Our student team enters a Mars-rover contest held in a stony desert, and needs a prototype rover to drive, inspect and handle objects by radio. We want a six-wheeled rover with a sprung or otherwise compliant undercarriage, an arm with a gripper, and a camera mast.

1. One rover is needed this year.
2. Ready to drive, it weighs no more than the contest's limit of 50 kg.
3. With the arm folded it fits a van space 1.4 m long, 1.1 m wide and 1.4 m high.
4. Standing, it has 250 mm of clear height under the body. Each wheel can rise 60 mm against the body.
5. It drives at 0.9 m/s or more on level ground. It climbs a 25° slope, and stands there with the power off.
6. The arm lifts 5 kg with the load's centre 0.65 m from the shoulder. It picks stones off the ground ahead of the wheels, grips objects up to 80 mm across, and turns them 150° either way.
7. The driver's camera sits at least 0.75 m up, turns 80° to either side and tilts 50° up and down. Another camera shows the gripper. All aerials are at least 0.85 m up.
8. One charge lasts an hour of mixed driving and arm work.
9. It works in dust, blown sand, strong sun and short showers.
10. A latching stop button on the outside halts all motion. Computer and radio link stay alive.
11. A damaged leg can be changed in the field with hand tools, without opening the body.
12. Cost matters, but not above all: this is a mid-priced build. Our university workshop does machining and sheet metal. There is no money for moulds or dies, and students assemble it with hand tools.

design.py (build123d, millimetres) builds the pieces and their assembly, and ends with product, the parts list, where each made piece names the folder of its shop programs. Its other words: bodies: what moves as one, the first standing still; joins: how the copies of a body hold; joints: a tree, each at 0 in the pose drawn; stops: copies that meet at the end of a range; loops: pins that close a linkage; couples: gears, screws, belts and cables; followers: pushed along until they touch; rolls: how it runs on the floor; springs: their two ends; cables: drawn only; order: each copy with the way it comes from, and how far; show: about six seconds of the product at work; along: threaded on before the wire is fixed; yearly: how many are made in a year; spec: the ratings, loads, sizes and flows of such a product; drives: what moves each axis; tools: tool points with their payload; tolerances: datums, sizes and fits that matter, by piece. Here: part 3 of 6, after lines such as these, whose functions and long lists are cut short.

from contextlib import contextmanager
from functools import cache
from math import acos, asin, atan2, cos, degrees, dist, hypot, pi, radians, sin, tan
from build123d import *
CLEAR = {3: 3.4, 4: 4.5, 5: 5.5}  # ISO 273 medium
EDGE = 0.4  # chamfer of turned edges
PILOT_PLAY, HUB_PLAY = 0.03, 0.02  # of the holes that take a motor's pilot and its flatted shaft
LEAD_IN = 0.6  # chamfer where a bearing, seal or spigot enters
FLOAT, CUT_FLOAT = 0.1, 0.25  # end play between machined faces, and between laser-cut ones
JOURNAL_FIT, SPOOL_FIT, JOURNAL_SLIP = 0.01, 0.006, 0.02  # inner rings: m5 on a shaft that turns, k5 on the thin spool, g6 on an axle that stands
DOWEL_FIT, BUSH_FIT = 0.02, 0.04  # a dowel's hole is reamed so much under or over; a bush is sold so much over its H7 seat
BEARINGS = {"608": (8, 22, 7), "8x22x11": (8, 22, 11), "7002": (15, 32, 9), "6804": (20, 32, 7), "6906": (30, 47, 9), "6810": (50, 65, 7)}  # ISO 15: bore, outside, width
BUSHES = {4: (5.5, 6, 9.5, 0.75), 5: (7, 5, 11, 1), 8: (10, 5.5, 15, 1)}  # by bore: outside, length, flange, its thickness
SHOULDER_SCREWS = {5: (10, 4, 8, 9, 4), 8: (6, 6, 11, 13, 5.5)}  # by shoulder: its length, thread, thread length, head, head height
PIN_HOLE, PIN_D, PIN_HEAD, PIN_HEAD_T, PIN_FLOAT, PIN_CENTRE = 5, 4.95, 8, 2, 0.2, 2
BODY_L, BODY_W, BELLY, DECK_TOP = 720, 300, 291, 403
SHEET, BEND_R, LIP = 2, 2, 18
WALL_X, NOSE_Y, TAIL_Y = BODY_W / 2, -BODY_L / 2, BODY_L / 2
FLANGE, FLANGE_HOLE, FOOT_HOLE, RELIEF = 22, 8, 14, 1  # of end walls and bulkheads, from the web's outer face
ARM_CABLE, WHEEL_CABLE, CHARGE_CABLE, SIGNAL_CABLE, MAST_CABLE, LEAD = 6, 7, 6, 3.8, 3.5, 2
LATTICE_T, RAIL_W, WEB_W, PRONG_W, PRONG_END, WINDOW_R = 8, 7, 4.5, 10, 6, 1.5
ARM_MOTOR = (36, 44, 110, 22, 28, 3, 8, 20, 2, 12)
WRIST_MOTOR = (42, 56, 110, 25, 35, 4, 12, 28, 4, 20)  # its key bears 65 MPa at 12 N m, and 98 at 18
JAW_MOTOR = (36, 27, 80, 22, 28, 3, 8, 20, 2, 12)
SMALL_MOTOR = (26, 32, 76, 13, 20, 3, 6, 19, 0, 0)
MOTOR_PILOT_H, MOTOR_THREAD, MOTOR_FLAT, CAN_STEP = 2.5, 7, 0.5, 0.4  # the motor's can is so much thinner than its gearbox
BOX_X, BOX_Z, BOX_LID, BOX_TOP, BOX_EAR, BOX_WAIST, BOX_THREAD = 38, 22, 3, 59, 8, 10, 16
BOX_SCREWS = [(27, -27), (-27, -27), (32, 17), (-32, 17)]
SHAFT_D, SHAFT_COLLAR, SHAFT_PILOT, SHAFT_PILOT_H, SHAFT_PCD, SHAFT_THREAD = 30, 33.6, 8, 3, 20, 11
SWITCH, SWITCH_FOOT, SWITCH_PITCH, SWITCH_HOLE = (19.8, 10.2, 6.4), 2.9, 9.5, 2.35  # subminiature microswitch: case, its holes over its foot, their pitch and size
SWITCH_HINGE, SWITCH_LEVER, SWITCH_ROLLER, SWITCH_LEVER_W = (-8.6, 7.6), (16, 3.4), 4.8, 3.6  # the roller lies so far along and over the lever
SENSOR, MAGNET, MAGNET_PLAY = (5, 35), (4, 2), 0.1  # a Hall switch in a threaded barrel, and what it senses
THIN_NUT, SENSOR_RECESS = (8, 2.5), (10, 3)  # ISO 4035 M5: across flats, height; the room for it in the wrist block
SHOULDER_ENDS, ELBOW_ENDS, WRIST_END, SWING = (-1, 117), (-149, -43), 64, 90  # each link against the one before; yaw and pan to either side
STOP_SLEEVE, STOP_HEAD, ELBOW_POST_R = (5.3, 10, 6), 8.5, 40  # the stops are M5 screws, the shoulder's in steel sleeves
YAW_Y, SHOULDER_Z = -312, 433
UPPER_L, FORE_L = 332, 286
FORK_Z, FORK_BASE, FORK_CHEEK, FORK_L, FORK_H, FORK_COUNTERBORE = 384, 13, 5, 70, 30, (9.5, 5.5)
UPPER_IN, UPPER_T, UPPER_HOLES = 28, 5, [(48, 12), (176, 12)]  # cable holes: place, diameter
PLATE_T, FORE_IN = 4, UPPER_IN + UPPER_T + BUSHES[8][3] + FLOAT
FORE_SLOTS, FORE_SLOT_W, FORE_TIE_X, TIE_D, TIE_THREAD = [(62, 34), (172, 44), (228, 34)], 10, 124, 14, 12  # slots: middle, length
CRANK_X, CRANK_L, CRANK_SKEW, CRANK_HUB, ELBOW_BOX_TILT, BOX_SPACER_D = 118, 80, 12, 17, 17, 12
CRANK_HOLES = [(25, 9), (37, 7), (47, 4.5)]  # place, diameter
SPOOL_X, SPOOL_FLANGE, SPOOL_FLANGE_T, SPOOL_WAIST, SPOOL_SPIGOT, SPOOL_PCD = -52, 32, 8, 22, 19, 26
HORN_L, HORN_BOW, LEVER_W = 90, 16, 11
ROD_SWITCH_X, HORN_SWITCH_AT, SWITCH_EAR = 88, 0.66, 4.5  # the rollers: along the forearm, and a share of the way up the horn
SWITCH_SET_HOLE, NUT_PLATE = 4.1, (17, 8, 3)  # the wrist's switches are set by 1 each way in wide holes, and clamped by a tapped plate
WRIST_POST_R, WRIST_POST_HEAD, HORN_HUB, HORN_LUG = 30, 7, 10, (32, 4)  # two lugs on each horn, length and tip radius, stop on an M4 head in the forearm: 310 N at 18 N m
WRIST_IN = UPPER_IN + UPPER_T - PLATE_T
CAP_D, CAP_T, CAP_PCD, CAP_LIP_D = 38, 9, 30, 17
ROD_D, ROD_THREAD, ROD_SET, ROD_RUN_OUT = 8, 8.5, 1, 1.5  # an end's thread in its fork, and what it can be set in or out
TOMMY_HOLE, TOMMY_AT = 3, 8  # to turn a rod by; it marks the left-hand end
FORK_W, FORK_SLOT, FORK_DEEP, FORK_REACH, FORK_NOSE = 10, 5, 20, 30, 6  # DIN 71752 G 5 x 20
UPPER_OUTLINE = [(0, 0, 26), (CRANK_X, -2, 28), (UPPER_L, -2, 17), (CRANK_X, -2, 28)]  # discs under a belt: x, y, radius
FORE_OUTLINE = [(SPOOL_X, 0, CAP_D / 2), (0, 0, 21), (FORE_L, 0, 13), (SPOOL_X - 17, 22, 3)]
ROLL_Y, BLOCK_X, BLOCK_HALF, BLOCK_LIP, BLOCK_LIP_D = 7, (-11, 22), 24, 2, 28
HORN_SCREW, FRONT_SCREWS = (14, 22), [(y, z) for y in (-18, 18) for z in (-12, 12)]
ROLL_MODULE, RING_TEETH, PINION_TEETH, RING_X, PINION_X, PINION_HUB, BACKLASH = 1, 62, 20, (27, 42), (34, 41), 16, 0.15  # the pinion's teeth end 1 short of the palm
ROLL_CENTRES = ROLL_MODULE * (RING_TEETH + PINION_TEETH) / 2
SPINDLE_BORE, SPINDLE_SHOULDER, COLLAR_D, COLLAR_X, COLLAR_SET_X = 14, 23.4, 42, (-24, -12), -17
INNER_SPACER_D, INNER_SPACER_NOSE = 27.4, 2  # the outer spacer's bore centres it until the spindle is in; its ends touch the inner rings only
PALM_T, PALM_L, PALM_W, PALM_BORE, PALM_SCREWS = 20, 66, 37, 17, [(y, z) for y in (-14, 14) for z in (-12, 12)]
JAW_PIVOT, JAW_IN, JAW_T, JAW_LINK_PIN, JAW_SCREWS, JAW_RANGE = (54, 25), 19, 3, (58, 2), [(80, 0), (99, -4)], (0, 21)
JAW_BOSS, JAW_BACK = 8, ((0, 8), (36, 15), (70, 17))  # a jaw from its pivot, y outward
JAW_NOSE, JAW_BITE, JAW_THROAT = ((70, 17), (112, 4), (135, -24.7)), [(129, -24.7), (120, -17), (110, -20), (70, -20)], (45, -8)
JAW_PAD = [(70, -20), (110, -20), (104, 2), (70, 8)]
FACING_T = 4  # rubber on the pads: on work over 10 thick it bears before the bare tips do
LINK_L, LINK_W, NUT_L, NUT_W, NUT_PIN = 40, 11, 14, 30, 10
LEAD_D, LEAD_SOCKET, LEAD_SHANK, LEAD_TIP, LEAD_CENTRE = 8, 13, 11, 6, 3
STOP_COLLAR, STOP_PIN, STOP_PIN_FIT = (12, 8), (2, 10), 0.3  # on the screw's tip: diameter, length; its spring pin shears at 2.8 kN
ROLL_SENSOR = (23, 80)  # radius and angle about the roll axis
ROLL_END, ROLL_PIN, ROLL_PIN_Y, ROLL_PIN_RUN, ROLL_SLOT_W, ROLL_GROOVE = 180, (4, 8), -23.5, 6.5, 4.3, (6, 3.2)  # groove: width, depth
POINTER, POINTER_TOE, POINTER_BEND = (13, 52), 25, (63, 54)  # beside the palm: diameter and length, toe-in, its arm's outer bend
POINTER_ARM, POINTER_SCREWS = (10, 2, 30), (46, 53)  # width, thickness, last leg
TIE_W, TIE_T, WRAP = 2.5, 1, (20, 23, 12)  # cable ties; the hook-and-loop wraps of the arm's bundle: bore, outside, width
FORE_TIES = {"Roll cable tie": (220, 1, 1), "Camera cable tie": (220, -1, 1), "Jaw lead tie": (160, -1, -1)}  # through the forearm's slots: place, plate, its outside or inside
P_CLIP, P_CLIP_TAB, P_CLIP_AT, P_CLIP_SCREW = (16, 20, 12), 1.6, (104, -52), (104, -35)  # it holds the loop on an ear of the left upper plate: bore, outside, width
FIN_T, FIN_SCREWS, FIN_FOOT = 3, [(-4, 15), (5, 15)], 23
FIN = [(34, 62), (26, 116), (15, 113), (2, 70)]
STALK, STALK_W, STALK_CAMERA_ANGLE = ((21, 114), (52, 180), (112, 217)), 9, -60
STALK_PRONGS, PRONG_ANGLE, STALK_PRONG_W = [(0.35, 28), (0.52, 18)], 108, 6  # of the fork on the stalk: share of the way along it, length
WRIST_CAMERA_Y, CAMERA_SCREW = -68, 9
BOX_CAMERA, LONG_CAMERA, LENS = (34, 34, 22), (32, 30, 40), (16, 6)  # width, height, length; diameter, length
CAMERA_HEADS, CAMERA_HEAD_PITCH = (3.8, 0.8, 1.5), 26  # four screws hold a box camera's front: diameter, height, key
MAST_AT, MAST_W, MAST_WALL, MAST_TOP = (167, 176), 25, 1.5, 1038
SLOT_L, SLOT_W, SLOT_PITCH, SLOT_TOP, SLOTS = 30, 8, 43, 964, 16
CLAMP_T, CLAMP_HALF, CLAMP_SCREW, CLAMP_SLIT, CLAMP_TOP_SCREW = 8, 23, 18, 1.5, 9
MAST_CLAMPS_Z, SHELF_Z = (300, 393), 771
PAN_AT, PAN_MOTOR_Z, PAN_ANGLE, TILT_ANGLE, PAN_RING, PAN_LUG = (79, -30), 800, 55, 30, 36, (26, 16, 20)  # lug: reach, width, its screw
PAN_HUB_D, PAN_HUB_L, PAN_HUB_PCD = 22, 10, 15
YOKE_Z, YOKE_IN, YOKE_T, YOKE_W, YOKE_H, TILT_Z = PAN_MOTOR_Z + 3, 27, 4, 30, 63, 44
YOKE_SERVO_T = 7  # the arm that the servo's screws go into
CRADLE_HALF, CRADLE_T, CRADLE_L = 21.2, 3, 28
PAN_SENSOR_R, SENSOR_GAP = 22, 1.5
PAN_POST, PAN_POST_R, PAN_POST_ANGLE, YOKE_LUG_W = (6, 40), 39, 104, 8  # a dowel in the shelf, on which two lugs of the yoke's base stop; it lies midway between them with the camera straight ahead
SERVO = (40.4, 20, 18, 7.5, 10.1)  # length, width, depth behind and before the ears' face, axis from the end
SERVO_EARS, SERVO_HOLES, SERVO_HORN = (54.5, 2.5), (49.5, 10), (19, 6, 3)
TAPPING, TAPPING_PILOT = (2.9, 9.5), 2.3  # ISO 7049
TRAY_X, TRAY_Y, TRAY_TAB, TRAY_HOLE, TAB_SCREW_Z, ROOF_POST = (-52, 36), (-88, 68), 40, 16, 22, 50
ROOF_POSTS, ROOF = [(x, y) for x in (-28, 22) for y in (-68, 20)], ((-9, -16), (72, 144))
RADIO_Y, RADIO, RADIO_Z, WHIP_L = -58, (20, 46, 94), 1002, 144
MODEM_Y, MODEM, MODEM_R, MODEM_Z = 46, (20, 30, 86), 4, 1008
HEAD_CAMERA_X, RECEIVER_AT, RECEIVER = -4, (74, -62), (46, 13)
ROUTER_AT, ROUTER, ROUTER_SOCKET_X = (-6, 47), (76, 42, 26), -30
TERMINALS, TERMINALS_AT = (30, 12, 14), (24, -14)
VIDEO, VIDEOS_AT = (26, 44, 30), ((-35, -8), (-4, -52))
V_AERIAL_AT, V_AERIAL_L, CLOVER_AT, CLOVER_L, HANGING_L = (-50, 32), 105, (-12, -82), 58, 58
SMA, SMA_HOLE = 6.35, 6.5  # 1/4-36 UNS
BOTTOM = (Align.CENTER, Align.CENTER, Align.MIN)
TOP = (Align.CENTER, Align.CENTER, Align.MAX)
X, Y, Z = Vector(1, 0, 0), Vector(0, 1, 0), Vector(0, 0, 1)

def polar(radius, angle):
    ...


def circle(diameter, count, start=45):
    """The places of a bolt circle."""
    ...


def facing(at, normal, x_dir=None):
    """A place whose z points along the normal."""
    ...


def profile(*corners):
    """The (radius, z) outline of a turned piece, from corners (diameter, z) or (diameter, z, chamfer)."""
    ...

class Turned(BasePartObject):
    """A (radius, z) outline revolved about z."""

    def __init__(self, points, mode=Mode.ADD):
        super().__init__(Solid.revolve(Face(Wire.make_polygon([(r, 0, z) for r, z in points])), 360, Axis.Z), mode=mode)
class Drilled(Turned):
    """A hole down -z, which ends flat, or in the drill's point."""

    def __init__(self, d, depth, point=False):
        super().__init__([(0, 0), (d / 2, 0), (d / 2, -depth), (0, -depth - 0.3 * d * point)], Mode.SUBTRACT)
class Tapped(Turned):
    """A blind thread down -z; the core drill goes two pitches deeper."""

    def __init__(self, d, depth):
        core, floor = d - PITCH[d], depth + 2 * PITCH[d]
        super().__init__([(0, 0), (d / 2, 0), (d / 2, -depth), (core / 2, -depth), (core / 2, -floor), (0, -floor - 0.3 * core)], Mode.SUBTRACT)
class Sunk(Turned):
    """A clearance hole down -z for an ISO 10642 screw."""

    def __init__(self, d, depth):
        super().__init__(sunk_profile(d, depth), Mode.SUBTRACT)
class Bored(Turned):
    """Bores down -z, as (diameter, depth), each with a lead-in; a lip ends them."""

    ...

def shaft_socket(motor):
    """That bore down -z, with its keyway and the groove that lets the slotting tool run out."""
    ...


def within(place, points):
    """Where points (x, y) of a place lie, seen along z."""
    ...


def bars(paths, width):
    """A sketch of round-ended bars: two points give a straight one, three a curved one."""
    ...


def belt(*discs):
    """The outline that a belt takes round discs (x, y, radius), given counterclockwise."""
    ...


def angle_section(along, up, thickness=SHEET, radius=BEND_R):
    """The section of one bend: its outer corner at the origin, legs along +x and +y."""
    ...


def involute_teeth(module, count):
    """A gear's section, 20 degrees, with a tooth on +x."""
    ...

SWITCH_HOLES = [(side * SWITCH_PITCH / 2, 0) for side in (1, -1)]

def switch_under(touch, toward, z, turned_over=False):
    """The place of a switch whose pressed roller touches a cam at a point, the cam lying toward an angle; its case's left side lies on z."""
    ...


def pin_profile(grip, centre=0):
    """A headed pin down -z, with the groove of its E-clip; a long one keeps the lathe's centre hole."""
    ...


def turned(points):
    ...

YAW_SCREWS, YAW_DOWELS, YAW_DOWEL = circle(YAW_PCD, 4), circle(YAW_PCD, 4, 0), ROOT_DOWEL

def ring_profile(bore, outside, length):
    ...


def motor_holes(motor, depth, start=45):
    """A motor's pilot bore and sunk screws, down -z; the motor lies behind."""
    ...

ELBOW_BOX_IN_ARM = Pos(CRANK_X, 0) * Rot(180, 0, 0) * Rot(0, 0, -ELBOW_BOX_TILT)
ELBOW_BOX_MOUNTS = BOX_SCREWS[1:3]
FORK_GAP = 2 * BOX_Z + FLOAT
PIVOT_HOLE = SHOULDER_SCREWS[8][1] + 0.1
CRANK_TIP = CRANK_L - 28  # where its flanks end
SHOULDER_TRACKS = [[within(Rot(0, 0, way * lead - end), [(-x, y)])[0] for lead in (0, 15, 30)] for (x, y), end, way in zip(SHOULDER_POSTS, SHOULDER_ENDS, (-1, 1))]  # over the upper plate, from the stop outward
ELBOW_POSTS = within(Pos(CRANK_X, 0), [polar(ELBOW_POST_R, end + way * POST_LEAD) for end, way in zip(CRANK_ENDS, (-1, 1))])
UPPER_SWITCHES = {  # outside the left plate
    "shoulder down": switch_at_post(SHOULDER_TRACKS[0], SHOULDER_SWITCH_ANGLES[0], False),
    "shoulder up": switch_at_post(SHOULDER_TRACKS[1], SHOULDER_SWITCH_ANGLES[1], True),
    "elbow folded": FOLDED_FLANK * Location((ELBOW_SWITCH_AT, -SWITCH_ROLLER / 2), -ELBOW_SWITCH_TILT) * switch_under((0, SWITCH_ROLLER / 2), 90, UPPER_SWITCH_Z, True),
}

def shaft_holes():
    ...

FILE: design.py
@cache
def make_turret():
    """A fork on the yaw shaft, x ahead."""
    (x, y), half = BOX_SCREWS[0], BOX_Z + FORK_CHEEK
    with BuildPart() as turret:
        Box(FORK_L, 2 * half, FORK_H, align=BOTTOM)
        with Locations((0, 0, FORK_BASE)):
            Box(FORK_L, FORK_GAP, FORK_H, align=BOTTOM, mode=Mode.SUBTRACT)
            Drilled(SHAFT_PILOT, FORK_BASE)
            with Locations(*YAW_SCREWS):
                Drilled(CLEAR[5], FORK_BASE)
                Drilled(*FORK_COUNTERBORE)
            with Locations(*YAW_DOWELS):
                Drilled(YAW_DOWEL[0] + DOWEL_FIT, FORK_BASE)
        with Locations(*[facing((0, side * half, SHOULDER_Z + y - FORK_Z), side * Y, X) for side in (1, -1)]):
            with Locations((-x, 0)):
                Sunk(5, FORK_CHEEK)
            with Locations((x, 0)):
                Drilled(CLEAR[5], FORK_CHEEK)
    return turret.part


@cache
def make_right_upper_plate():
    with BuildPart() as plate:
        with BuildSketch():
            add(belt(*UPPER_OUTLINE))
            add(shaft_holes(), mode=Mode.SUBTRACT)
            for x, d in ((CRANK_X, SHAFT_D + 2), (UPPER_L, PIVOT_HOLE), *UPPER_HOLES):
                with Locations((x, 0)):
                    Circle(d / 2, mode=Mode.SUBTRACT)
            add(bars(SHOULDER_TRACKS, STOP_SLEEVE[1] + FLOAT), mode=Mode.SUBTRACT)  # notches for the stops
            with Locations(*ELBOW_POSTS):
                Circle(2.5, mode=Mode.SUBTRACT)  # tapped through
        extrude(amount=UPPER_T)
        with Locations(*[(*xy, UPPER_T) for xy in within(ELBOW_BOX_IN_ARM, ELBOW_BOX_MOUNTS)]):
            Sunk(5, UPPER_T)
    return plate.part


def mirrored(part):
    with BuildPart() as other:
        add(mirror(part, about=Plane.XY, mode=Mode.PRIVATE))
    return other.part


@cache
def make_left_upper_plate():
    with BuildPart() as plate:
        add(mirrored(make_right_upper_plate()))
        with Locations(*[xy for place in UPPER_SWITCHES.values() for xy in within(place, SWITCH_HOLES)]):
            Drilled(2, UPPER_T)  # tapped through
        with BuildSketch():
            add(bars([((P_CLIP_SCREW[0], -UPPER_OUTLINE[0][2]), P_CLIP_SCREW)], P_CLIP[2]))
        extrude(amount=-UPPER_T)
        with Locations(P_CLIP_SCREW):
            Drilled(5, UPPER_T)  # tapped through
    return plate.part


def tie_profile(half):
    return profile((0, -half), (TIE_D, -half, EDGE), (TIE_D, half, EDGE), (0, half))


def tie(half, thread):
    with BuildPart() as bar:
        Turned(tie_profile(half))
        with Locations(*[facing((0, 0, side * half), side * Z) for side in (1, -1)]):
            Tapped(thread, TIE_THREAD)
    return bar.part

@cache
def make_elbow_tie():
    return tie(UPPER_IN, SHOULDER_SCREWS[8][1])


@cache
def make_forearm_tie():
    return tie(FORE_IN, 5)


@cache
def make_elbow_crank():
    with BuildPart() as crank:
        with BuildSketch():
            add(belt((0, 0, CRANK_HUB), (CRANK_TIP, 0, LEVER_W / 2)))
            add(bars([((0, 0), (CRANK_L, 0))], LEVER_W - 1))
            add(shaft_holes(), mode=Mode.SUBTRACT)
            for x, d in ((CRANK_L, PIN_HOLE), *CRANK_HOLES):
                with Locations((x, 0)):
                    Circle(d / 2, mode=Mode.SUBTRACT)
        extrude(amount=PLATE_T / 2, both=True)
    return crank.part


@cache
def make_rod_fork():
    """The pin along z, the rod along +x."""
    with BuildPart() as fork:
        with Locations((-FORK_NOSE, 0, 0)):
            Box(FORK_NOSE + FORK_DEEP + 3, FORK_W, FORK_W, align=(Align.MIN, Align.CENTER, Align.CENTER))
        chamfer(fork.edges().filter_by(Axis.Z).group_by(Axis.X)[0], 2.5)
        Box(2 * FORK_DEEP, FORK_W, FORK_SLOT, mode=Mode.SUBTRACT)
        with Locations(facing((FORK_REACH, 0, 0), X)):
            Cylinder(4.5, FORK_REACH - FORK_DEEP - 3, align=TOP)
            Drilled(5, FORK_REACH - FORK_DEEP)
        Hole(PIN_HOLE / 2)
    return fork.part


def rod_shoulder(centres):
    return centres / 2 - FORK_REACH - THIN_NUT[1] - ROD_SET - ROD_RUN_OUT


def rod_profile(centres):
    """A push rod between two forks. One M5 end is right-handed and one left-handed: it is turned to the length of its twin with both pins in, and locked by two nuts."""
    shoulder, tip = rod_shoulder(centres), centres / 2 - FORK_REACH + ROD_THREAD
    end = [(ROD_D, shoulder, EDGE), (5, shoulder), (5, tip, 0.5), (0, tip)]
    return profile(*[(c[0], -c[1], *c[2:]) for c in reversed(end)], *end)


def push_rod(centres):
    with BuildPart() as rod:
        Turned(rod_profile(centres))
        with Locations(facing((0, 0, rod_shoulder(centres) - TOMMY_AT), X)):
            Hole(TOMMY_HOLE / 2)
    return rod.part


ELBOW_ROD_L, WRIST_ROD_L = UPPER_L - CRANK_X, FORE_L - SPOOL_X


@cache
def make_elbow_rod():
    return push_rod(ELBOW_ROD_L)


@cache
def make_wrist_rod():
    return push_rod(WRIST_ROD_L)


PIN_GRIPS = {"Fork pin": FORK_W, "Nut pin": PALM_W, "Jaw pin": 2 * (JAW_IN + JAW_T + PIN_FLOAT)}


@cache
def make_fork_pin():
    return turned(pin_profile(PIN_GRIPS["Fork pin"]))


@cache
def make_nut_pin():
    return turned(pin_profile(PIN_GRIPS["Nut pin"], PIN_CENTRE))


@cache
def make_jaw_pin():
    return turned(pin_profile(PIN_GRIPS["Jaw pin"], PIN_CENTRE))


# ======== Forearm
TAIL_PIN = polar(CRANK_L, 180 + CRANK_SKEW)
SPOOL_END = WRIST_IN + PLATE_T
SPOOL_JOURNAL, CAP_SEAT, CAP_BEARING_W = BEARINGS["608"][0] + SPOOL_FIT, *BEARINGS["608"][1:]
SPOOL_SCREWS, CAP_SCREWS = circle(SPOOL_PCD, 3, 60), circle(CAP_PCD, 4)
SPOOL_HALF = [(SPOOL_WAIST, WRIST_IN - SPOOL_FLANGE_T), (SPOOL_FLANGE, WRIST_IN - SPOOL_FLANGE_T), (SPOOL_FLANGE, WRIST_IN, EDGE), (SPOOL_SPIGOT - 0.04, WRIST_IN), (SPOOL_SPIGOT - 0.04, SPOOL_END, EDGE)]
SPOOL = profile(
    (0, -FORE_IN - PLATE_T - CAP_BEARING_W), (SPOOL_JOURNAL, -FORE_IN - PLATE_T - CAP_BEARING_W, EDGE), (SPOOL_JOURNAL, -FORE_IN - PLATE_T), (LEAD_SHANK, -FORE_IN - PLATE_T), (LEAD_SHANK, -SPOOL_END),
    *[(c[0], -c[1], *c[2:]) for c in reversed(SPOOL_HALF)], *SPOOL_HALF, (0, SPOOL_END),
)
BEARING_CAP = profile((CAP_SEAT, 0, LEAD_IN), (CAP_D, 0, EDGE), (CAP_D, CAP_T, 1), (CAP_LIP_D, CAP_T, EDGE), (CAP_LIP_D, CAP_BEARING_W), (CAP_SEAT, CAP_BEARING_W))
HORN_ARC = ((0, 0), (HORN_BOW - 2, HORN_L / 2), (0, HORN_L))
LUG_LEAD = degrees(asin((HORN_HUB + WRIST_POST_HEAD / 2) / WRIST_POST_R) - asin((HORN_HUB - HORN_LUG[1]) / HORN_LUG[0]))
WRIST_POST, HORN_LUGS = (FORE_L - WRIST_POST_R, 0), [polar(HORN_LUG[0], 180 + way * (WRIST_END + LUG_LEAD)) for way in (-1, 1)]


def switch_under_horn():
    """The horn's hollow edge presses it when the wrist is fully up."""
    arc = Location((FORE_L, 0), WRIST_END) * Edge.make_three_point_arc(*HORN_ARC)
    middle = arc @ HORN_SWITCH_AT
    roller = middle + (arc.arc_center - middle).normalized() * (LEVER_W + SWITCH_ROLLER) / 2
    return switch_under((roller.X, roller.Y + SWITCH_ROLLER / 2), 90, -FORE_IN)


FORE_SWITCHES = {  # inside the left plate; the rod comes down on the first at both ends of the wrist's range, and the second tells which
    "wrist end": switch_under((ROD_SWITCH_X, HORN_L * cos(radians(WRIST_END)) - ROD_D / 2), 90, -FORE_IN),
    "wrist up": switch_under_horn(),
}


def forearm_outline():
    with BuildSketch() as outline:
        add(belt(*FORE_OUTLINE))
        add(belt((*TAIL_PIN, LEVER_W / 2), FORE_OUTLINE[0], FORE_OUTLINE[-1]))
        for x, length in FORE_SLOTS:
            with Locations((x, 0)):
                SlotOverall(length, FORE_SLOT_W, mode=Mode.SUBTRACT)
        for at, d in (((0, 0), BUSHES[8][0]), ((FORE_L, 0), BUSHES[8][0]), ((FORE_TIE_X, 0), CLEAR[5]), (TAIL_PIN, PIN_HOLE)):
            with Locations(at):
                Circle(d / 2, mode=Mode.SUBTRACT)
        with Locations(WRIST_POST):
            Circle(2, mode=Mode.SUBTRACT)  # tapped through
    return outline.sketch


@cache
def make_right_forearm_plate():
    with BuildPart() as plate:
        extrude(forearm_outline(), amount=PLATE_T, dir=Z)
        with Locations(facing((SPOOL_X, 0, 0), -Z)):
            add(motor_holes(WRIST_MOTOR, PLATE_T), mode=Mode.SUBTRACT)
    return plate.part


@cache
def make_left_forearm_plate():
    with BuildPart() as plate:
        with BuildSketch():
            add(forearm_outline())
            for place in FORE_SWITCHES.values():
                x, y, _ = place.position
                with Locations((x, y + SWITCH_EAR)):
                    RectangleRounded(SWITCH_PITCH + 2 * SWITCH_EAR, y + SWITCH_EAR - FORE_SLOT_W, SWITCH_EAR - 0.5, align=(Align.CENTER, Align.MAX))
                with Locations(*within(place, SWITCH_HOLES)):
                    Circle(SWITCH_SET_HOLE / 2, mode=Mode.SUBTRACT)
        extrude(amount=PLATE_T, dir=-Z)
        with Locations((SPOOL_X, 0, 0)):
            Drilled(CAP_LIP_D, PLATE_T)
            with Locations(*CAP_SCREWS):
                Sunk(3, PLATE_T)
    return plate.part


@cache
def make_nut_plate():
    length, width, thick = NUT_PLATE
    with BuildPart() as plate:
        with BuildSketch():
            SlotOverall(length, width)
            with Locations(*SWITCH_HOLES):
                Circle(1, mode=Mode.SUBTRACT)  # tapped through
        extrude(amount=thick)
    return plate.part


@cache
def make_bearing_cap():
    with BuildPart() as cap:
        Turned(BEARING_CAP)
        with Locations(*CAP_SCREWS):
            Hole(1.5)  # tapped through
    return cap.part


@cache
def make_spool():
    with BuildPart() as spool:
        Turned(SPOOL)
        with Locations((0, 0, SPOOL_END)):
            add(shaft_socket(WRIST_MOTOR), mode=Mode.SUBTRACT)
        with Locations(*[facing((*xy, side * WRIST_IN), side * Z) for xy in SPOOL_SCREWS for side in (1, -1)]):
            Drilled(3, SPOOL_FLANGE_T)  # tapped through
    return spool.part


@cache
def make_right_wrist_crank():
    with BuildPart() as crank:
        with BuildSketch():
            Circle(SPOOL_FLANGE / 2 + 1)
            add(bars([((0, 0), (HORN_L / 2, HORN_BOW), (HORN_L, 0))], LEVER_W))
            Circle(SPOOL_SPIGOT / 2, mode=Mode.SUBTRACT)
            with Locations((HORN_L, 0)):
                Circle(PIN_HOLE / 2, mode=Mode.SUBTRACT)
        extrude(amount=PLATE_T)
        with Locations(*[(*xy, PLATE_T) for xy in SPOOL_SCREWS]):
            Sunk(3, PLATE_T)
    return crank.part


@cache
def make_left_wrist_crank():
    return mirrored(make_right_wrist_crank())


# ======== Wrist and hand. Round pieces have their z along the roll axis.
def nut_place(opening):
    """How far along the roll axis the nut stands at an opening of the jaws, and the slope of its links."""
    x, y = within(Location(JAW_PIVOT, opening), [JAW_LINK_PIN])[0]
    slope = asin((y - NUT_PIN) / LINK_L)
    return x - LINK_L * cos(slope), degrees(slope)


BLOCK_L = BLOCK_X[1] - BLOCK_X[0]
ROLL_BORE, ROLL_SEAT, ROLL_BEARING_W = BEARINGS["6804"]
ROLL_BEARINGS_X = (BLOCK_X[0] + BLOCK_LIP, BLOCK_X[1] - ROLL_BEARING_W)
THRUST_X = RING_X[1] - BEARINGS["8x22x11"][2]  # two rows in angular contact: the screw's 1400 N count as 1.1 kN, of 2.6 static
SPINDLE_END = COLLAR_X[0] + MOTOR_PILOT_H
RING_TIP, PINION_TIP = (ROLL_MODULE * (teeth + 2) for teeth in (RING_TEETH, PINION_TEETH))
ROLL_SPACER_L = ROLL_BEARINGS_X[1] - ROLL_BEARINGS_X[0] - ROLL_BEARING_W
ROLL_SPACER = ring_profile(BLOCK_LIP_D, ROLL_SEAT - 0.2, ROLL_SPACER_L)
INNER_SPACER = profile(
    (ROLL_BORE + 0.1, 0, EDGE), (SPINDLE_SHOULDER, 0), (SPINDLE_SHOULDER, INNER_SPACER_NOSE), (INNER_SPACER_D, INNER_SPACER_NOSE, LEAD_IN),
    (INNER_SPACER_D, ROLL_SPACER_L - INNER_SPACER_NOSE, LEAD_IN), (SPINDLE_SHOULDER, ROLL_SPACER_L - INNER_SPACER_NOSE), (SPINDLE_SHOULDER, ROLL_SPACER_L), (ROLL_BORE + 0.1, ROLL_SPACER_L, EDGE),
)
COLLAR_RING = ring_profile(ROLL_BORE + 0.1, SPINDLE_SHOULDER - 2, ROLL_BEARINGS_X[0] - COLLAR_X[1])
SPINDLE = profile(
    (SPINDLE_BORE, SPINDLE_END), (ROLL_BORE + JOURNAL_FIT, SPINDLE_END, LEAD_IN), (ROLL_BORE + JOURNAL_FIT, BLOCK_X[1]), (SPINDLE_SHOULDER, BLOCK_X[1]), (SPINDLE_SHOULDER, RING_X[0]), (RING_TIP, RING_X[0]), (RING_TIP, RING_X[1]),
    (CAP_SEAT, RING_X[1], LEAD_IN), (CAP_SEAT, THRUST_X), (CAP_LIP_D, THRUST_X), (CAP_LIP_D, THRUST_X - 1), (SPINDLE_BORE, THRUST_X - 1),
)
COLLAR = profile((JAW_MOTOR[3] + 0.1, COLLAR_X[0], EDGE), (COLLAR_D, COLLAR_X[0], LEAD_IN), (COLLAR_D, COLLAR_X[1], LEAD_IN), (ROLL_BORE + 0.04, COLLAR_X[1], EDGE), (ROLL_BORE + 0.04, SPINDLE_END), (JAW_MOTOR[3] + 0.1, SPINDLE_END))
PINION = profile((SMALL_MOTOR[6] + HUB_PLAY, RING_X[0]), (PINION_HUB, RING_X[0], EDGE), (PINION_HUB, PINION_X[0]), (PINION_TIP, PINION_X[0]), (PINION_TIP, PINION_X[1]), (SMALL_MOTOR[6] + HUB_PLAY, PINION_X[1]))
PINION_SET_X = (RING_X[0] + PINION_X[0]) / 2
LEAD_START = SPINDLE_END + 2.5
THREAD_END = round(nut_place(JAW_RANGE[1])[0] + NUT_L / 2, 1)  # the nut's face, with the jaws wide open
LEAD_END, STOP_PIN_X = THREAD_END + STOP_COLLAR[1] + 1, THREAD_END + STOP_COLLAR[1] / 2
STOP_RING = ring_profile(LEAD_TIP + 0.1, *STOP_COLLAR)
LEAD_SCREW = profile(
    (0, LEAD_START), (LEAD_SOCKET, LEAD_START, EDGE), (LEAD_SOCKET, LEAD_START + 24), (LEAD_SHANK, LEAD_START + 25), (LEAD_SHANK, THRUST_X), (LEAD_D, THRUST_X),
    (LEAD_D, THREAD_END, LEAD_IN), (LEAD_TIP, THREAD_END), (LEAD_TIP, LEAD_END, EDGE), (LEAD_CENTRE, LEAD_END), (0, LEAD_END - LEAD_CENTRE / 2),
)
ROLL_SENSOR_AT = polar(*ROLL_SENSOR)
ROLL_MAGNET = facing((0, ROLL_SENSOR[0], RING_X[0]), -Z)  # between the groove's ends; it passes the sensor once between the stops
GROOVE_LAND = degrees(atan2(ROLL_PIN_RUN, -ROLL_PIN_Y) + (ROLL_GROOVE[0] - ROLL_PIN[0]) / 2 / hypot(ROLL_PIN_RUN, ROLL_PIN_Y))
GROOVE_ARC = [polar(hypot(ROLL_PIN_RUN, ROLL_PIN_Y), angle) for angle in (90 + GROOVE_LAND, 270, 90 - GROOVE_LAND)]
NUT_HALF = PALM_W / 2 - JAW_T - 0.2


@cache
def make_wrist_block():
    with BuildPart() as block:
        with Locations((BLOCK_X[0], ROLL_Y, 0)):
            Box(BLOCK_L, 2 * BLOCK_HALF, 2 * WRIST_IN, align=(Align.MIN, Align.CENTER, Align.CENTER))
        with Locations(facing((BLOCK_X[1], ROLL_Y, 0), X, Y)):
            Bored((ROLL_SEAT, BLOCK_L - BLOCK_LIP), lip=(BLOCK_LIP_D, BLOCK_L))
            with Locations(*FRONT_SCREWS):
                Tapped(4, 9.5)
            with Locations(ROLL_SENSOR_AT):
                Drilled(CLEAR[5], BLOCK_L)
                Drilled(*SENSOR_RECESS)
        for side in (1, -1):
            with Locations(facing((0, 0, side * WRIST_IN), side * Z)):
                Tapped(SHOULDER_SCREWS[8][1], 8.5)
            with Locations(facing((*HORN_SCREW, side * WRIST_IN), side * Z)):
                Tapped(4, 9.5)
        with Locations(*[facing((x, ROLL_Y + BLOCK_HALF, z), Y) for x, z in FIN_SCREWS]):
            Tapped(3, 8)
    return block.part


@cache
def make_right_horn():
    with BuildPart() as horn:
        with BuildSketch():
            add(belt((0, 0, HORN_HUB), (*HORN_SCREW, 7.5), (*HORN_ARC[1], LEVER_W / 2), (*HORN_LUGS[0], HORN_LUG[1])))
            add(belt((0, 0, HORN_HUB), (*HORN_LUGS[1], HORN_LUG[1])))
            add(bars([HORN_ARC], LEVER_W))
            Circle(PIVOT_HOLE / 2, mode=Mode.SUBTRACT)
            with Locations((0, HORN_L)):
                Circle(PIN_HOLE / 2, mode=Mode.SUBTRACT)
        extrude(amount=PLATE_T)
        with Locations((*HORN_SCREW, PLATE_T)):
            Sunk(4, PLATE_T)
    return horn.part


@cache
def make_left_horn():
    return mirrored(make_right_horn())


@cache
def make_wrist_plate():
    """It holds the bearings in, and carries the roll motor and a camera; x is the hand's y."""
    camera = WRIST_CAMERA_Y - ROLL_Y
    with BuildPart() as plate:
        with BuildSketch():
            top, side = BLOCK_HALF - 4, WRIST_IN - 4
            add(belt((top, -side, 4), (top, side, 4), (-top, side, 4), (camera, CAMERA_SCREW, 6), (camera, -CAMERA_SCREW, 6), (-top, -side, 4)))
            Circle(BLOCK_LIP_D / 2, mode=Mode.SUBTRACT)
            with Locations((camera, CAMERA_SCREW), (camera, -CAMERA_SCREW)):
                Circle(CLEAR[3] / 2, mode=Mode.SUBTRACT)
            with Locations(ROLL_SENSOR_AT):
                Circle(SENSOR[0] / 2, mode=Mode.SUBTRACT)  # tapped through
            with Locations((0, ROLL_PIN_Y)):
                SlotOverall(2 * ROLL_PIN_RUN + ROLL_PIN[0], ROLL_SLOT_W, mode=Mode.SUBTRACT)
        extrude(amount=PLATE_T)
        with Locations(*[(*xy, PLATE_T) for xy in FRONT_SCREWS]):
            Sunk(4, PLATE_T)
        with Locations((-ROLL_CENTRES, 0, PLATE_T)):
            add(motor_holes(SMALL_MOTOR, PLATE_T), mode=Mode.SUBTRACT)
    return plate.part


def cut_teeth(count, low, high):
    """The gaps between a spur gear's teeth."""
    with BuildPart() as gaps:
        with BuildSketch(Plane.XY.offset(low)):
            Circle(ROLL_MODULE * (count + 4) / 2)
            add(involute_teeth(ROLL_MODULE, count), mode=Mode.SUBTRACT)
        extrude(amount=high - low)
    return gaps.part


@cache
def make_roll_spindle():
    with BuildPart() as spindle:
        Turned(SPINDLE)
        add(cut_teeth(RING_TEETH, *RING_X), mode=Mode.SUBTRACT)
        with Locations(*[(*xy, RING_X[1]) for xy in PALM_SCREWS]):
            Drilled(4, RING_X[1] - RING_X[0])  # tapped through
        extrude(Pos(0, 0, RING_X[0]) * bars([GROOVE_ARC], ROLL_GROOVE[0]), amount=ROLL_GROOVE[1], dir=Z, mode=Mode.SUBTRACT)
        with Locations(ROLL_MAGNET):
            Drilled(MAGNET[0] + MAGNET_PLAY, MAGNET[1], point=True)
    return spindle.part


@cache
def make_roll_pinion():
    with BuildPart() as pinion:
        Turned(PINION)
        add(cut_teeth(PINION_TEETH, *PINION_X), mode=Mode.SUBTRACT)
        with Locations(facing((PINION_HUB / 2, 0, PINION_SET_X), X)):
            Drilled(4, PINION_HUB / 2)  # tapped for the set screw
    return pinion.part


@cache
def make_roll_spacer():
    return turned(ROLL_SPACER)


@cache
def make_inner_spacer():
    """It backs the front bearing's inner ring while the spindle is pressed in, against a tube under the rear one's."""
    return turned(INNER_SPACER)


@cache
def make_collar_ring():
    return turned(COLLAR_RING)


@cache
def make_motor_collar():
    with BuildPart() as collar:
        Turned(COLLAR)
        with Locations(*[(*xy, COLLAR_X[1]) for xy in circle(JAW_MOTOR[4], 4)]):
            Sunk(3, COLLAR_X[1] - COLLAR_X[0])
        with Locations(*[facing(way * COLLAR_D / 2 + Z * COLLAR_SET_X, way) for way in (X, Y)]):
            Drilled(4, COLLAR_D / 2)  # tapped for the set screws
    return collar.part


@cache
def make_lead_screw():
    with BuildPart() as screw:
        Turned(LEAD_SCREW)
        with Locations(facing((0, 0, LEAD_START), -Z, X)):
            add(shaft_socket(JAW_MOTOR), mode=Mode.SUBTRACT)
        with Locations(facing((0, 0, STOP_PIN_X), X)):
            Hole(STOP_PIN[0] / 2)
    return screw.part


@cache
def make_stop_collar():
    with BuildPart() as collar:
        Turned(STOP_RING)
        with Locations(facing((0, 0, STOP_COLLAR[1] / 2), X)):
            Hole(STOP_PIN[0] / 2)
    return collar.part


@cache
def make_palm():
    with BuildPart() as palm:
        with BuildSketch():
            with Locations((RING_X[1], 0)):
                Rectangle(PALM_T, PALM_L, align=(Align.MIN, Align.CENTER))
        extrude(amount=PALM_W / 2, both=True)
        fillet(palm.edges().filter_by(Axis.Z).group_by(Axis.X)[-1], 6)
        with Locations(facing((RING_X[1] + PALM_T, 0, 0), X, Y)):
            Drilled(PALM_BORE, PALM_T)
            with Locations(*PALM_SCREWS):
                Drilled(CLEAR[4], PALM_T)
        with Locations(*[(JAW_PIVOT[0], side * JAW_PIVOT[1]) for side in (1, -1)]):
            Hole(PIN_HOLE / 2)
        with Locations(*[facing((x, 0, side * PALM_W / 2), side * Z) for x in POINTER_SCREWS for side in (1, -1)]):
            Tapped(3, 6)
    return palm.part


POINTER_LEG = Pos(POINTER_BEND[0], 0, POINTER_BEND[1]) * Rot(0, POINTER_TOE, 0)  # x runs along the top of the arm's last leg


@cache
def make_pointer_arm():
    """A bent strip on the palm's right side."""
    (width, thick, leg), (x, z) = POINTER_ARM, POINTER_BEND
    foot, tip = (RING_X[1] + 0.5, PALM_W / 2), Vector(POINTER_BEND) + Vector(polar(leg, -POINTER_TOE))
    with BuildPart() as arm:
        with BuildSketch(Plane.XZ):
            with BuildLine() as top:
                Polyline((foot[0], foot[1] + thick), (x, foot[1] + thick), (x, z), tip)
                fillet(top.vertices().sort_by(Axis.Y)[-1], BEND_R + thick)
                fillet(top.vertices().group_by(Axis.Y)[0].sort_by(Axis.X)[-1], BEND_R)
                offset(amount=thick, side=Side.RIGHT)
            make_face()
        extrude(amount=width / 2, both=True)
        with Locations(*[(x, 0, foot[1] + thick) for x in POINTER_SCREWS]):
            Drilled(CLEAR[3], thick)
    return arm.part


@cache
def make_pointer():
    """It shines along +z."""
    d, length = POINTER
    return turned(profile((0, 0), (d - 4, 0, 1), (d - 4, 8), (d, 8, EDGE), (d, length, 1), (5, length), (5, length - 1), (0, length - 1)))


@cache
def make_lead_nut():
    with BuildPart() as nut:
        with BuildSketch():
            RectangleRounded(NUT_L, NUT_W, 4)
            with Locations((0, NUT_PIN), (0, -NUT_PIN)):
                Circle(PIN_HOLE / 2, mode=Mode.SUBTRACT)
        extrude(amount=NUT_HALF, both=True)
        with Locations(facing((NUT_L / 2, 0, 0), X)):
            Drilled(LEAD_D, NUT_L)  # tapped through
    return nut.part


@cache
def make_jaw_link():
    with BuildPart() as link:
        with BuildSketch():
            add(bars([((0, 0), (LINK_L, 0))], LINK_W))
            with Locations((0, 0), (LINK_L, 0)):
                Circle(PIN_HOLE / 2, mode=Mode.SUBTRACT)
        extrude(amount=JAW_T / 2, both=True)
    return link.part


def finger(whole):
    """The tip alone, or the whole jaw back to its pivot."""
    with BuildPart() as plate:
        with BuildSketch():
            with BuildLine():
                ThreePointArc(*JAW_NOSE)
                if whole:
                    Polyline(JAW_NOSE[-1], *JAW_BITE, JAW_THROAT, (0, -JAW_BOSS))
                    ThreePointArc((0, -JAW_BOSS), (-JAW_BOSS, 0), JAW_BACK[0])
                    ThreePointArc(*JAW_BACK)
                else:
                    Polyline(JAW_NOSE[-1], *JAW_BITE, JAW_NOSE[0])
            make_face()
            with Locations(*JAW_SCREWS):
                Circle(CLEAR[3] / 2, mode=Mode.SUBTRACT)
            if whole:
                with Locations((0, 0), JAW_LINK_PIN):
                    Circle(PIN_HOLE / 2, mode=Mode.SUBTRACT)
        extrude(amount=JAW_T / 2, both=True)
    return plate.part


@cache
def make_jaw_plate():
    return finger(True)


@cache
def make_middle_finger():
    return finger(False)


@cache
def make_jaw_pad():
    with BuildPart() as pad:
        with BuildSketch() as flat:
            Polygon(*JAW_PAD, align=None)
            fillet(flat.vertices(), 2)
            with Locations(*JAW_SCREWS):
                Circle(CLEAR[3] / 2, mode=Mode.SUBTRACT)
        extrude(amount=JAW_IN - JAW_T / 2)
    return pad.part


@cache
def make_jaw_facing():
    with BuildPart() as rubber:
        with BuildSketch():
            RectangleRounded(JAW_PAD[1][0] - JAW_PAD[0][0], 2 * JAW_IN, 2)
        extrude(amount=FACING_T)
    return rubber.part


STALK_SCREWS = [tuple(Vector(STALK[-1]) + Vector(polar(LONG_CAMERA[2] / 2 + way * CAMERA_SCREW, STALK_CAMERA_ANGLE)))[:2] for way in (-1, 1)]
PRONG_FEET = [tuple(Edge.make_three_point_arc(*STALK) @ share)[:2] for share, _ in STALK_PRONGS]


@cache
def make_camera_stalk():
    """A fin in the hand's middle plane; its foot is bent over onto the wrist block."""
    top, root = ROLL_Y + BLOCK_HALF, ROLL_Y + BLOCK_HALF + 3 * FIN_T
    with BuildPart() as stalk:
        with BuildSketch(Plane((BLOCK_X[1], top, -FIN_T / 2), x_dir=Z, z_dir=-X)):
            add(angle_section(FIN_FOOT, root - top, FIN_T, FIN_T))
        extrude(amount=BLOCK_L)
        with BuildSketch():
            Polygon((BLOCK_X[0], root), (BLOCK_X[1], root), *FIN, align=None)
            add(bars([STALK, (STALK[-1], STALK_SCREWS[-1])], STALK_W))
            with Locations(*STALK_SCREWS):
                Circle(CLEAR[3] / 2, mode=Mode.SUBTRACT)
            with Locations(*PRONG_FEET):
                Circle(1.5, mode=Mode.SUBTRACT)  # tapped through
        extrude(amount=FIN_T / 2, both=True)
        with Locations(*[facing((x, top + FIN_T, z), Y) for x, z in FIN_SCREWS]):
            Drilled(CLEAR[3], FIN_T)
    return stalk.part


@cache
def make_stalk_fork():  # a seat to which a torch or a third pointer can be tied
    prongs = [(foot, tuple(Vector(foot) + Vector(polar(length, PRONG_ANGLE)))[:2]) for foot, (_, length) in zip(PRONG_FEET, STALK_PRONGS)]
    with BuildPart() as fork:
        with BuildSketch():
            add(bars([PRONG_FEET], STALK_W))
            add(bars(prongs, STALK_PRONG_W))
            with Locations(*PRONG_FEET):
                Circle(CLEAR[3] / 2, mode=Mode.SUBTRACT)
        extrude(amount=FIN_T)
    return fork.part


def camera(size):
    """It looks along +z from its back."""
    with BuildPart() as case:
        Box(*size, align=BOTTOM)
        fillet(case.edges().filter_by(Axis.Z), 3)
        with Locations((0, 0, size[2])):
            Turned(profile((0, 0), (LENS[0], 0), (LENS[0], LENS[1], EDGE), (LENS[0] - 4, LENS[1]), (LENS[0] - 6, LENS[1] - 1.5), (0, LENS[1] - 1.5)))
    return case.part


@cache
def make_box_camera():
    with BuildPart() as case:
        add(camera(BOX_CAMERA))
        with BuildSketch(Plane.XY.offset(BOX_CAMERA[2])):
            with GridLocations(CAMERA_HEAD_PITCH, CAMERA_HEAD_PITCH, 2, 2):
                Circle(CAMERA_HEADS[0] / 2)
                RegularPolygon(CAMERA_HEADS[2] / 2, 6, major_radius=False, mode=Mode.SUBTRACT)
        extrude(amount=CAMERA_HEADS[1])
        with Locations(*[facing((side * CAMERA_SCREW, 0, 0), -Z) for side in (1, -1)]):
            Drilled(3, 7)
    return case.part


@cache
def make_long_camera():
    width, height, length = LONG_CAMERA
    with BuildPart() as case:
        add(camera(LONG_CAMERA))
        with Locations(*[facing((0, -height / 2, length / 2 + way * CAMERA_SCREW), -Y) for way in (1, -1)]):
            Drilled(3, 7)
        with Locations(facing((-width / 2, 0, length / 2), -X)):
            Drilled(4, 7)
    return case.part


# ======== What holds the moving cables
def round_bar(width, thick, d, count=1):
    """What a tie goes round, as discs: cables side by side about the origin, and the bar under them."""
    corners = [(way * width / 2, -d / 2 - depth, 0.01) for way, depth in ((-1, 0), (-1, thick), (1, thick), (1, 0))]
    return [((count - 1 - 2 * k) * d / 2, 0, d / 2) for k in range(count)] + (corners if width > count * d else corners[1:3])


def round_motor(motor, *cables):
    """The same for a motor's can, with cables as (angle, diameter)."""
    can = (motor[0] - CAN_STEP) / 2
    return [(*polar(can + d / 2, angle), d / 2) for angle, d in cables] + [(0, 0, can)]


def fore_rail(x):
    """The height of a forearm plate's rail under its slots."""
    (_, _, root), (_, _, tip) = FORE_OUTLINE[1:3]
    return root + (tip - root) * x / FORE_L - FORE_SLOT_W / 2


TIES = {
    "Cable tie": round_bar(*POINTER_ARM[:2], POINTER[0]),
    "Leg tie": round_bar(RAIL_W, LATTICE_T, WHEEL_CABLE),
    "Stalk tie": round_bar(STALK_W, FIN_T, SIGNAL_CABLE),
    **{name: round_bar(fore_rail(x), PLATE_T, *cables) for (name, (x, _, _)), cables in zip(FORE_TIES.items(), ((ARM_CABLE,), (SIGNAL_CABLE, 2), (MAST_CABLE,)))},
    "Shoulder motor tie": round_motor(ARM_MOTOR, (90, ARM_CABLE)),
    "Elbow motor tie": round_motor(ARM_MOTOR, (52, ARM_CABLE), (69, ARM_CABLE), (86, ARM_CABLE), (100, MAST_CABLE), (111, SIGNAL_CABLE), (123, SIGNAL_CABLE)),
    "Wrist motor tie": round_motor(WRIST_MOTOR, (90, ARM_CABLE)),
    "Roll motor tie": round_motor(SMALL_MOTOR, (90, ARM_CABLE)),
    "Jaw motor tie": round_motor(JAW_MOTOR, (90, MAST_CABLE)),
    "Modem tie": [(a * (MODEM[1] / 2 - MODEM_R), b * (MODEM[0] / 2 - MODEM_R), MODEM_R) for a, b in ((1, 1), (-1, 1), (-1, -1), (1, -1))],
}


@cache
def make_cable_tie(name):
    """Its lock lies toward -y. It bridges thin cables that lie between thicker ones."""
    discs = TIES[name]
    discs = discs[:3] + discs[-2:] if name == "Elbow motor tie" else discs
    hull = lambda grow: belt(*[(x, y, radius + grow) for x, y, radius in discs])
    with BuildPart() as tie:
        with BuildSketch():
            add(hull(TIE_T))
            with Locations((0, min(y - radius for _, y, radius in discs) - 2)):
                Rectangle(4.5, 3.6)
            add(hull(0), mode=Mode.SUBTRACT)
        extrude(amount=TIE_W / 2, both=True)
    return tie.part


@cache
def make_p_clip():  # band and rubber lining are drawn as one
    """The bundle runs along x; the tabs lie on top."""
    (bore, outside, width), reach = P_CLIP, P_CLIP_SCREW[1] - P_CLIP_AT[1]
    with BuildPart() as clip:
        with BuildSketch(Plane.YZ):
            Circle(outside / 2)
            with Locations((0, outside / 2)):
                Rectangle(reach + width / 2, P_CLIP_TAB, align=(Align.MIN, Align.MAX))
            Circle(bore / 2, mode=Mode.SUBTRACT)
        extrude(amount=width / 2, both=True)
        with Locations((0, reach)):
            Hole(CLEAR[5] / 2)
    return clip.part


# ======== Mast
CLAMP_X = MAST_AT[0] - WALL_X
HEAD_CLAMP_Z = MAST_TOP - CLAMP_T / 2
SHELF_ANGLE = degrees(atan2(PAN_AT[1], PAN_AT[0]))
PAN_RING_AT = Location(PAN_AT, SHELF_ANGLE)

PAN_SENSOR_AT, PAN_POST_AT = within(Pos(PAN_AT), [polar(r, PAN_POST_ANGLE) for r in (PAN_SENSOR_R, PAN_POST_R)])
PAN_MAGNET = facing((*polar(PAN_SENSOR_R, PAN_POST_ANGLE - SWING), 0), -Z)  # it comes over the sensor at one end of the range only
YOKE_LUGS = [polar(PAN_POST_R, PAN_POST_ANGLE + way * (SWING + degrees(asin((PAN_POST[0] + YOKE_LUG_W) / 2 / PAN_POST_R)))) for way in (-1, 1)]
PAN_HUB = profile((SMALL_MOTOR[6] + HUB_PLAY, 0, EDGE), (PAN_HUB_D, 0, EDGE), (PAN_HUB_D, PAN_HUB_L, EDGE), (SMALL_MOTOR[6] + HUB_PLAY, PAN_HUB_L))
PAN_HUB_AT, PAN_HUB_SCREWS = Location((0, 0, YOKE_T), -90), circle(PAN_HUB_PCD, 3, 60)
CAMERA_SHIFT = CRADLE_T + LONG_CAMERA[0] / 2 - CRADLE_HALF
SERVO_MIDDLE = SERVO[4] - SERVO[0] / 2
SERVO_SCREWS = [(SERVO_MIDDLE + a * SERVO_HOLES[0] / 2, b * SERVO_HOLES[1] / 2) for a in (1, -1) for b in (1, -1)]
SERVO_FACE = facing((YOKE_IN + YOKE_T, 0, TILT_Z), -X, Z)


@cache
def make_mast():
    with BuildPart() as mast:
        with BuildSketch(Plane.XY.offset(BELLY)):
            Rectangle(MAST_W, MAST_W)
            Rectangle(MAST_W - 2 * MAST_WALL, MAST_W - 2 * MAST_WALL, mode=Mode.SUBTRACT)
        extrude(amount=MAST_TOP - BELLY)
        for plane in (Plane.XZ, Plane.YZ):
            with BuildSketch(plane):
                with Locations(*[(0, SLOT_TOP - k * SLOT_PITCH) for k in range(SLOTS)]):
                    SlotOverall(SLOT_L, SLOT_W, rotation=90)
            extrude(amount=MAST_W, both=True, mode=Mode.SUBTRACT)
        with Locations(*[facing((0, MAST_W / 2, z), Y) for z in (MAST_CLAMPS_Z[0], SHELF_Z, HEAD_CLAMP_Z)]):  # the upper clamp's bolt passes through a slot
            Drilled(CLEAR[4], MAST_W)
    return mast.part


def slit_collar(outline, way):
    """A plate round the mast; a bolt through both draws its slit shut."""
    with BuildPart() as collar:
        with BuildSketch():
            add(outline)
            Rectangle(MAST_W + 0.1, MAST_W + 0.1, mode=Mode.SUBTRACT)
            with Locations((way * CLAMP_X, 0)):
                Rectangle(MAST_W, CLAMP_SLIT, mode=Mode.SUBTRACT)
        extrude(amount=CLAMP_T / 2, both=True)
        for side, d in ((-1, CLEAR[4]), (1, 4)):  # the far side is tapped
            with Locations(facing((0, side * CLAMP_HALF, 0), side * Y)):
                Drilled(d, CLAMP_HALF)
    return collar.part


@cache
def make_mast_clamp():
    with BuildSketch() as outline:
        RectangleRounded(2 * CLAMP_X, 2 * CLAMP_HALF, 1.5)
    with BuildPart() as clamp:
        add(slit_collar(outline.sketch, 1))
        for side in (1, -1):
            with Locations(facing((-CLAMP_X, side * CLAMP_SCREW, 0), -X)):
                Tapped(4, 9.5)
            with Locations((CLAMP_TOP_SCREW, side * CLAMP_SCREW)):
                Hole(2)  # tapped through
    return clamp.part


@cache
def make_camera_shelf():
    reach, width, screw = PAN_LUG
    with BuildSketch() as outline:
        RectangleRounded(2 * CLAMP_X, 2 * CLAMP_HALF, 4)
        add(bars([((0, 0), PAN_AT), (PAN_AT, PAN_POST_AT)], width))  # the second arm carries sensor and post
        with Locations(PAN_RING_AT):
            Circle(PAN_RING / 2)
            Rectangle(reach, width, align=(Align.MIN, Align.CENTER))
            Circle(SMALL_MOTOR[0] / 2 + 0.05, mode=Mode.SUBTRACT)
            Rectangle(reach, CLAMP_SLIT, align=(Align.MIN, Align.CENTER), mode=Mode.SUBTRACT)
        with Locations(PAN_SENSOR_AT):
            Circle(SENSOR[0] / 2, mode=Mode.SUBTRACT)  # tapped through
        with Locations(PAN_POST_AT):
            Circle((PAN_POST[0] - DOWEL_FIT) / 2, mode=Mode.SUBTRACT)  # reamed
    with BuildPart() as shelf:
        add(slit_collar(outline.sketch, -1))
        for side, d in ((-1, CLEAR[3]), (1, 3)):  # the far side is tapped
            with Locations(PAN_RING_AT * facing((screw, side * width / 2, 0), side * Y)):
                Drilled(d, width / 2)
    return shelf.part


@cache
def make_pan_hub():
    with BuildPart() as hub:
        Turned(PAN_HUB)
        with Locations(*PAN_HUB_SCREWS):
            Hole(1.5)  # tapped through
        with Locations(facing((PAN_HUB_D / 2, 0, PAN_HUB_L / 2), X)):
            Drilled(4, PAN_HUB_D / 2)  # tapped for the set screw
    return hub.part


@cache
def make_camera_yoke():
    """The tilt axis runs along x."""
    with BuildPart() as yoke:
        Box(2 * (YOKE_IN + YOKE_T), YOKE_W, YOKE_H, align=BOTTOM)
        chamfer(yoke.edges().filter_by(Axis.X).group_by(Axis.Z)[-1], 5)
        with Locations((0, 0, YOKE_T)):
            with Locations(((YOKE_T - YOKE_SERVO_T) / 2, 0)):
                Box(2 * YOKE_IN + YOKE_T - YOKE_SERVO_T, YOKE_W, YOKE_H, align=BOTTOM, mode=Mode.SUBTRACT)
            Drilled(SMALL_MOTOR[6] + 1, YOKE_T)
        fillet(yoke.edges().filter_by(Axis.Y).filter_by_position(Axis.Z, YOKE_T, YOKE_T), 1.5)
        extrude(bars([((x / 2, y / 2), (x, y)) for x, y in YOKE_LUGS], YOKE_LUG_W), amount=YOKE_T, dir=Z)
        with Locations(*[facing((*xy, 0), -Z) for xy in within(PAN_HUB_AT, PAN_HUB_SCREWS)]):
            Sunk(3, YOKE_T)
        with Locations(PAN_MAGNET):
            Drilled(MAGNET[0] + 2 * MAGNET_PLAY, MAGNET[1])
        with Locations(facing((-YOKE_IN - YOKE_T, 0, TILT_Z), -X)):
            Drilled(5.3, YOKE_T)
        with Locations(SERVO_FACE):
            with Locations((SERVO_MIDDLE, 0)):
                Box(SERVO[0] + 0.6, SERVO[1] + 0.6, YOKE_SERVO_T, align=BOTTOM, mode=Mode.SUBTRACT)
            with Locations(*[(*xy, YOKE_SERVO_T) for xy in SERVO_SCREWS]):
                Drilled(TAPPING_PILOT, YOKE_SERVO_T)
    return yoke.part


@cache
def make_camera_cradle():
    """It tilts about x; the camera looks along z."""
    width, height, _ = LONG_CAMERA
    with BuildPart() as cradle:
        with BuildSketch(Plane.YZ):
            Circle(CRADLE_L / 2)
            Rectangle(height / 2 + CRADLE_T, CRADLE_L, align=(Align.MAX, Align.CENTER))
        extrude(amount=CRADLE_HALF, both=True)
        with Locations((CAMERA_SHIFT + 0.2, 0, 0)):
            Box(width + 0.4, height, CRADLE_L, mode=Mode.SUBTRACT)
        with Locations(*[facing((CAMERA_SHIFT, -height / 2, way * CAMERA_SCREW), Y) for way in (1, -1)]):
            Drilled(CLEAR[3], CRADLE_T)
        with Locations(facing((-CRADLE_HALF, 0, 0), -X)):
            Drilled(4.2, CRADLE_T)
        with BuildSketch(Plane.YZ.offset(CRADLE_HALF)):
            SlotOverall(SERVO_HORN[0] + 0.3, SERVO_HORN[1] + 0.3)  # the servo's horn lies here
        extrude(amount=-SERVO_HORN[2] - 0.4, mode=Mode.SUBTRACT)
    return cradle.part


@cache
def make_servo():
    """The output on z, the ears' face on z = 0."""
    length, width, behind, before, _ = SERVO
    with BuildPart() as case:
        with BuildSketch(Plane.XY.offset(-behind)):
            with Locations((SERVO_MIDDLE, 0)):
                RectangleRounded(length, width, 1)
        extrude(amount=behind + before)
        with BuildSketch():
            with Locations((SERVO_MIDDLE, 0)):
                RectangleRounded(SERVO_EARS[0], width - 1, 1)
            with Locations(*SERVO_SCREWS):
                Circle(CLEAR[3] / 2, mode=Mode.SUBTRACT)
        extrude(amount=-SERVO_EARS[1])
        with Locations((0, 0, before)):
            Drilled(SERVO_HORN[1] + 0.1, 6)
    return case.part


@cache
def make_servo_horn():
    face = YOKE_IN + YOKE_T - CRADLE_HALF + 0.2
    with BuildPart() as horn:
        Turned(profile((0, SERVO[3] - 5.8), (SERVO_HORN[1] - 0.02, SERVO[3] - 5.8), (SERVO_HORN[1] - 0.02, face), (0, face)))
        with BuildSketch(Plane.XY.offset(face)):
            SlotOverall(*SERVO_HORN[:2])
        extrude(amount=SERVO_HORN[2])
    return horn.part


# ======== Head
TABS = [  # on the tray: the middle of a tab's outer foot, the way that it faces, its width
    (Vector(TRAY_X[0], RADIO_Y), -X, RADIO[1] - 8), (Vector(TRAY_X[1], MODEM_Y), X, MODEM[1]), (Vector(HEAD_CAMERA_X, TRAY_Y[0]), -Y, BOX_CAMERA[0]),
]
TAB_FACES = [facing(at + Z * TAB_SCREW_Z, way, Z.cross(way)) for at, way, _ in TABS]
TAB_SCREWS = [(side * CAMERA_SCREW, 0) for side in (1, -1)]
HEAD_SCREWS = [(CLAMP_TOP_SCREW, side * CLAMP_SCREW) for side in (1, -1)]
ROUTER_SCREWS = [(ROUTER_AT[0] + side * CAMERA_SCREW, ROUTER_AT[1]) for side in (1, -1)]
UNDER_SCREWS = [(x, y + side * CAMERA_SCREW) for x, y in (*VIDEOS_AT, RECEIVER_AT, TERMINALS_AT) for side in (1, -1)]


@cache
def make_head_tray():
    inset = SHEET + BEND_R + RELIEF
    with BuildPart() as tray:
        with BuildSketch():
            with Locations((sum(TRAY_X) / 2, sum(TRAY_Y) / 2)):
                RectangleRounded(TRAY_X[1] - TRAY_X[0] - 2 * inset, TRAY_Y[1] - TRAY_Y[0] - 2 * inset, 3)
            add(bars([((0, RECEIVER_AT[1]), RECEIVER_AT)], RECEIVER[0] - 10))
            Circle(TRAY_HOLE / 2, mode=Mode.SUBTRACT)
            for places, d in ((HEAD_SCREWS, CLEAR[4]), (ROUTER_SCREWS + UNDER_SCREWS + ROOF_POSTS, CLEAR[3])):
                with Locations(*places):
                    Circle(d / 2, mode=Mode.SUBTRACT)
        extrude(amount=SHEET)
        for (at, way, width), face in zip(TABS, TAB_FACES):
            with BuildSketch(Plane(at, x_dir=-way, z_dir=Z.cross(way))):
                add(angle_section(inset + 1, TRAY_TAB))
            extrude(amount=width / 2, both=True)
            with Locations(*[face * Pos(*xy) for xy in TAB_SCREWS]):
                Drilled(CLEAR[3], SHEET)
    return tray.part


@cache
def make_head_roof():
    with BuildPart() as roof:
        with BuildSketch():
            with Locations(ROOF[0]):
                RectangleRounded(*ROOF[1], 5)
            add(bars([((0, V_AERIAL_AT[1]), V_AERIAL_AT)], 3 * SMA))
            for places, d in ((ROOF_POSTS, CLEAR[3]), ((V_AERIAL_AT, CLOVER_AT), SMA_HOLE)):
                with Locations(*places):
                    Circle(d / 2, mode=Mode.SUBTRACT)
        extrude(amount=SHEET)
    return roof.part


def radio_case(size, radius, socket=None):
    """A bought case that stands on z = 0, with two M3 holes there and perhaps an SMA socket."""
    with BuildPart() as case:
        Box(*size, align=BOTTOM)
        fillet(case.edges().filter_by(Axis.Z), radius)
        with Locations(*[facing((*xy, 0), -Z) for xy in TAB_SCREWS]):
            Drilled(3, 8)
        if socket:
            with Locations(socket):
                Cylinder(SMA / 2, 6, align=BOTTOM)
    return case.part


def upright_case(size, foot_z, radius, socket):
    """The same, for a tab: y is up, from the screws."""
    depth, width, height = size
    with BuildPart() as case:
        with Locations((0, foot_z + height / 2 - MAST_TOP - TAB_SCREW_Z, 0)):
            Box(width, height, depth, align=BOTTOM)
        fillet(case.edges(), radius)
        with Locations(*[facing((*xy, 0), -Z) for xy in TAB_SCREWS]):
            Drilled(3, 8)
        with Locations(socket):
            Cylinder(SMA / 2, 6, align=BOTTOM)
    return case.part


RADIO_SOCKET = facing((0, RADIO_Z + RADIO[2] - MAST_TOP - TAB_SCREW_Z, RADIO[0] / 2), Y)
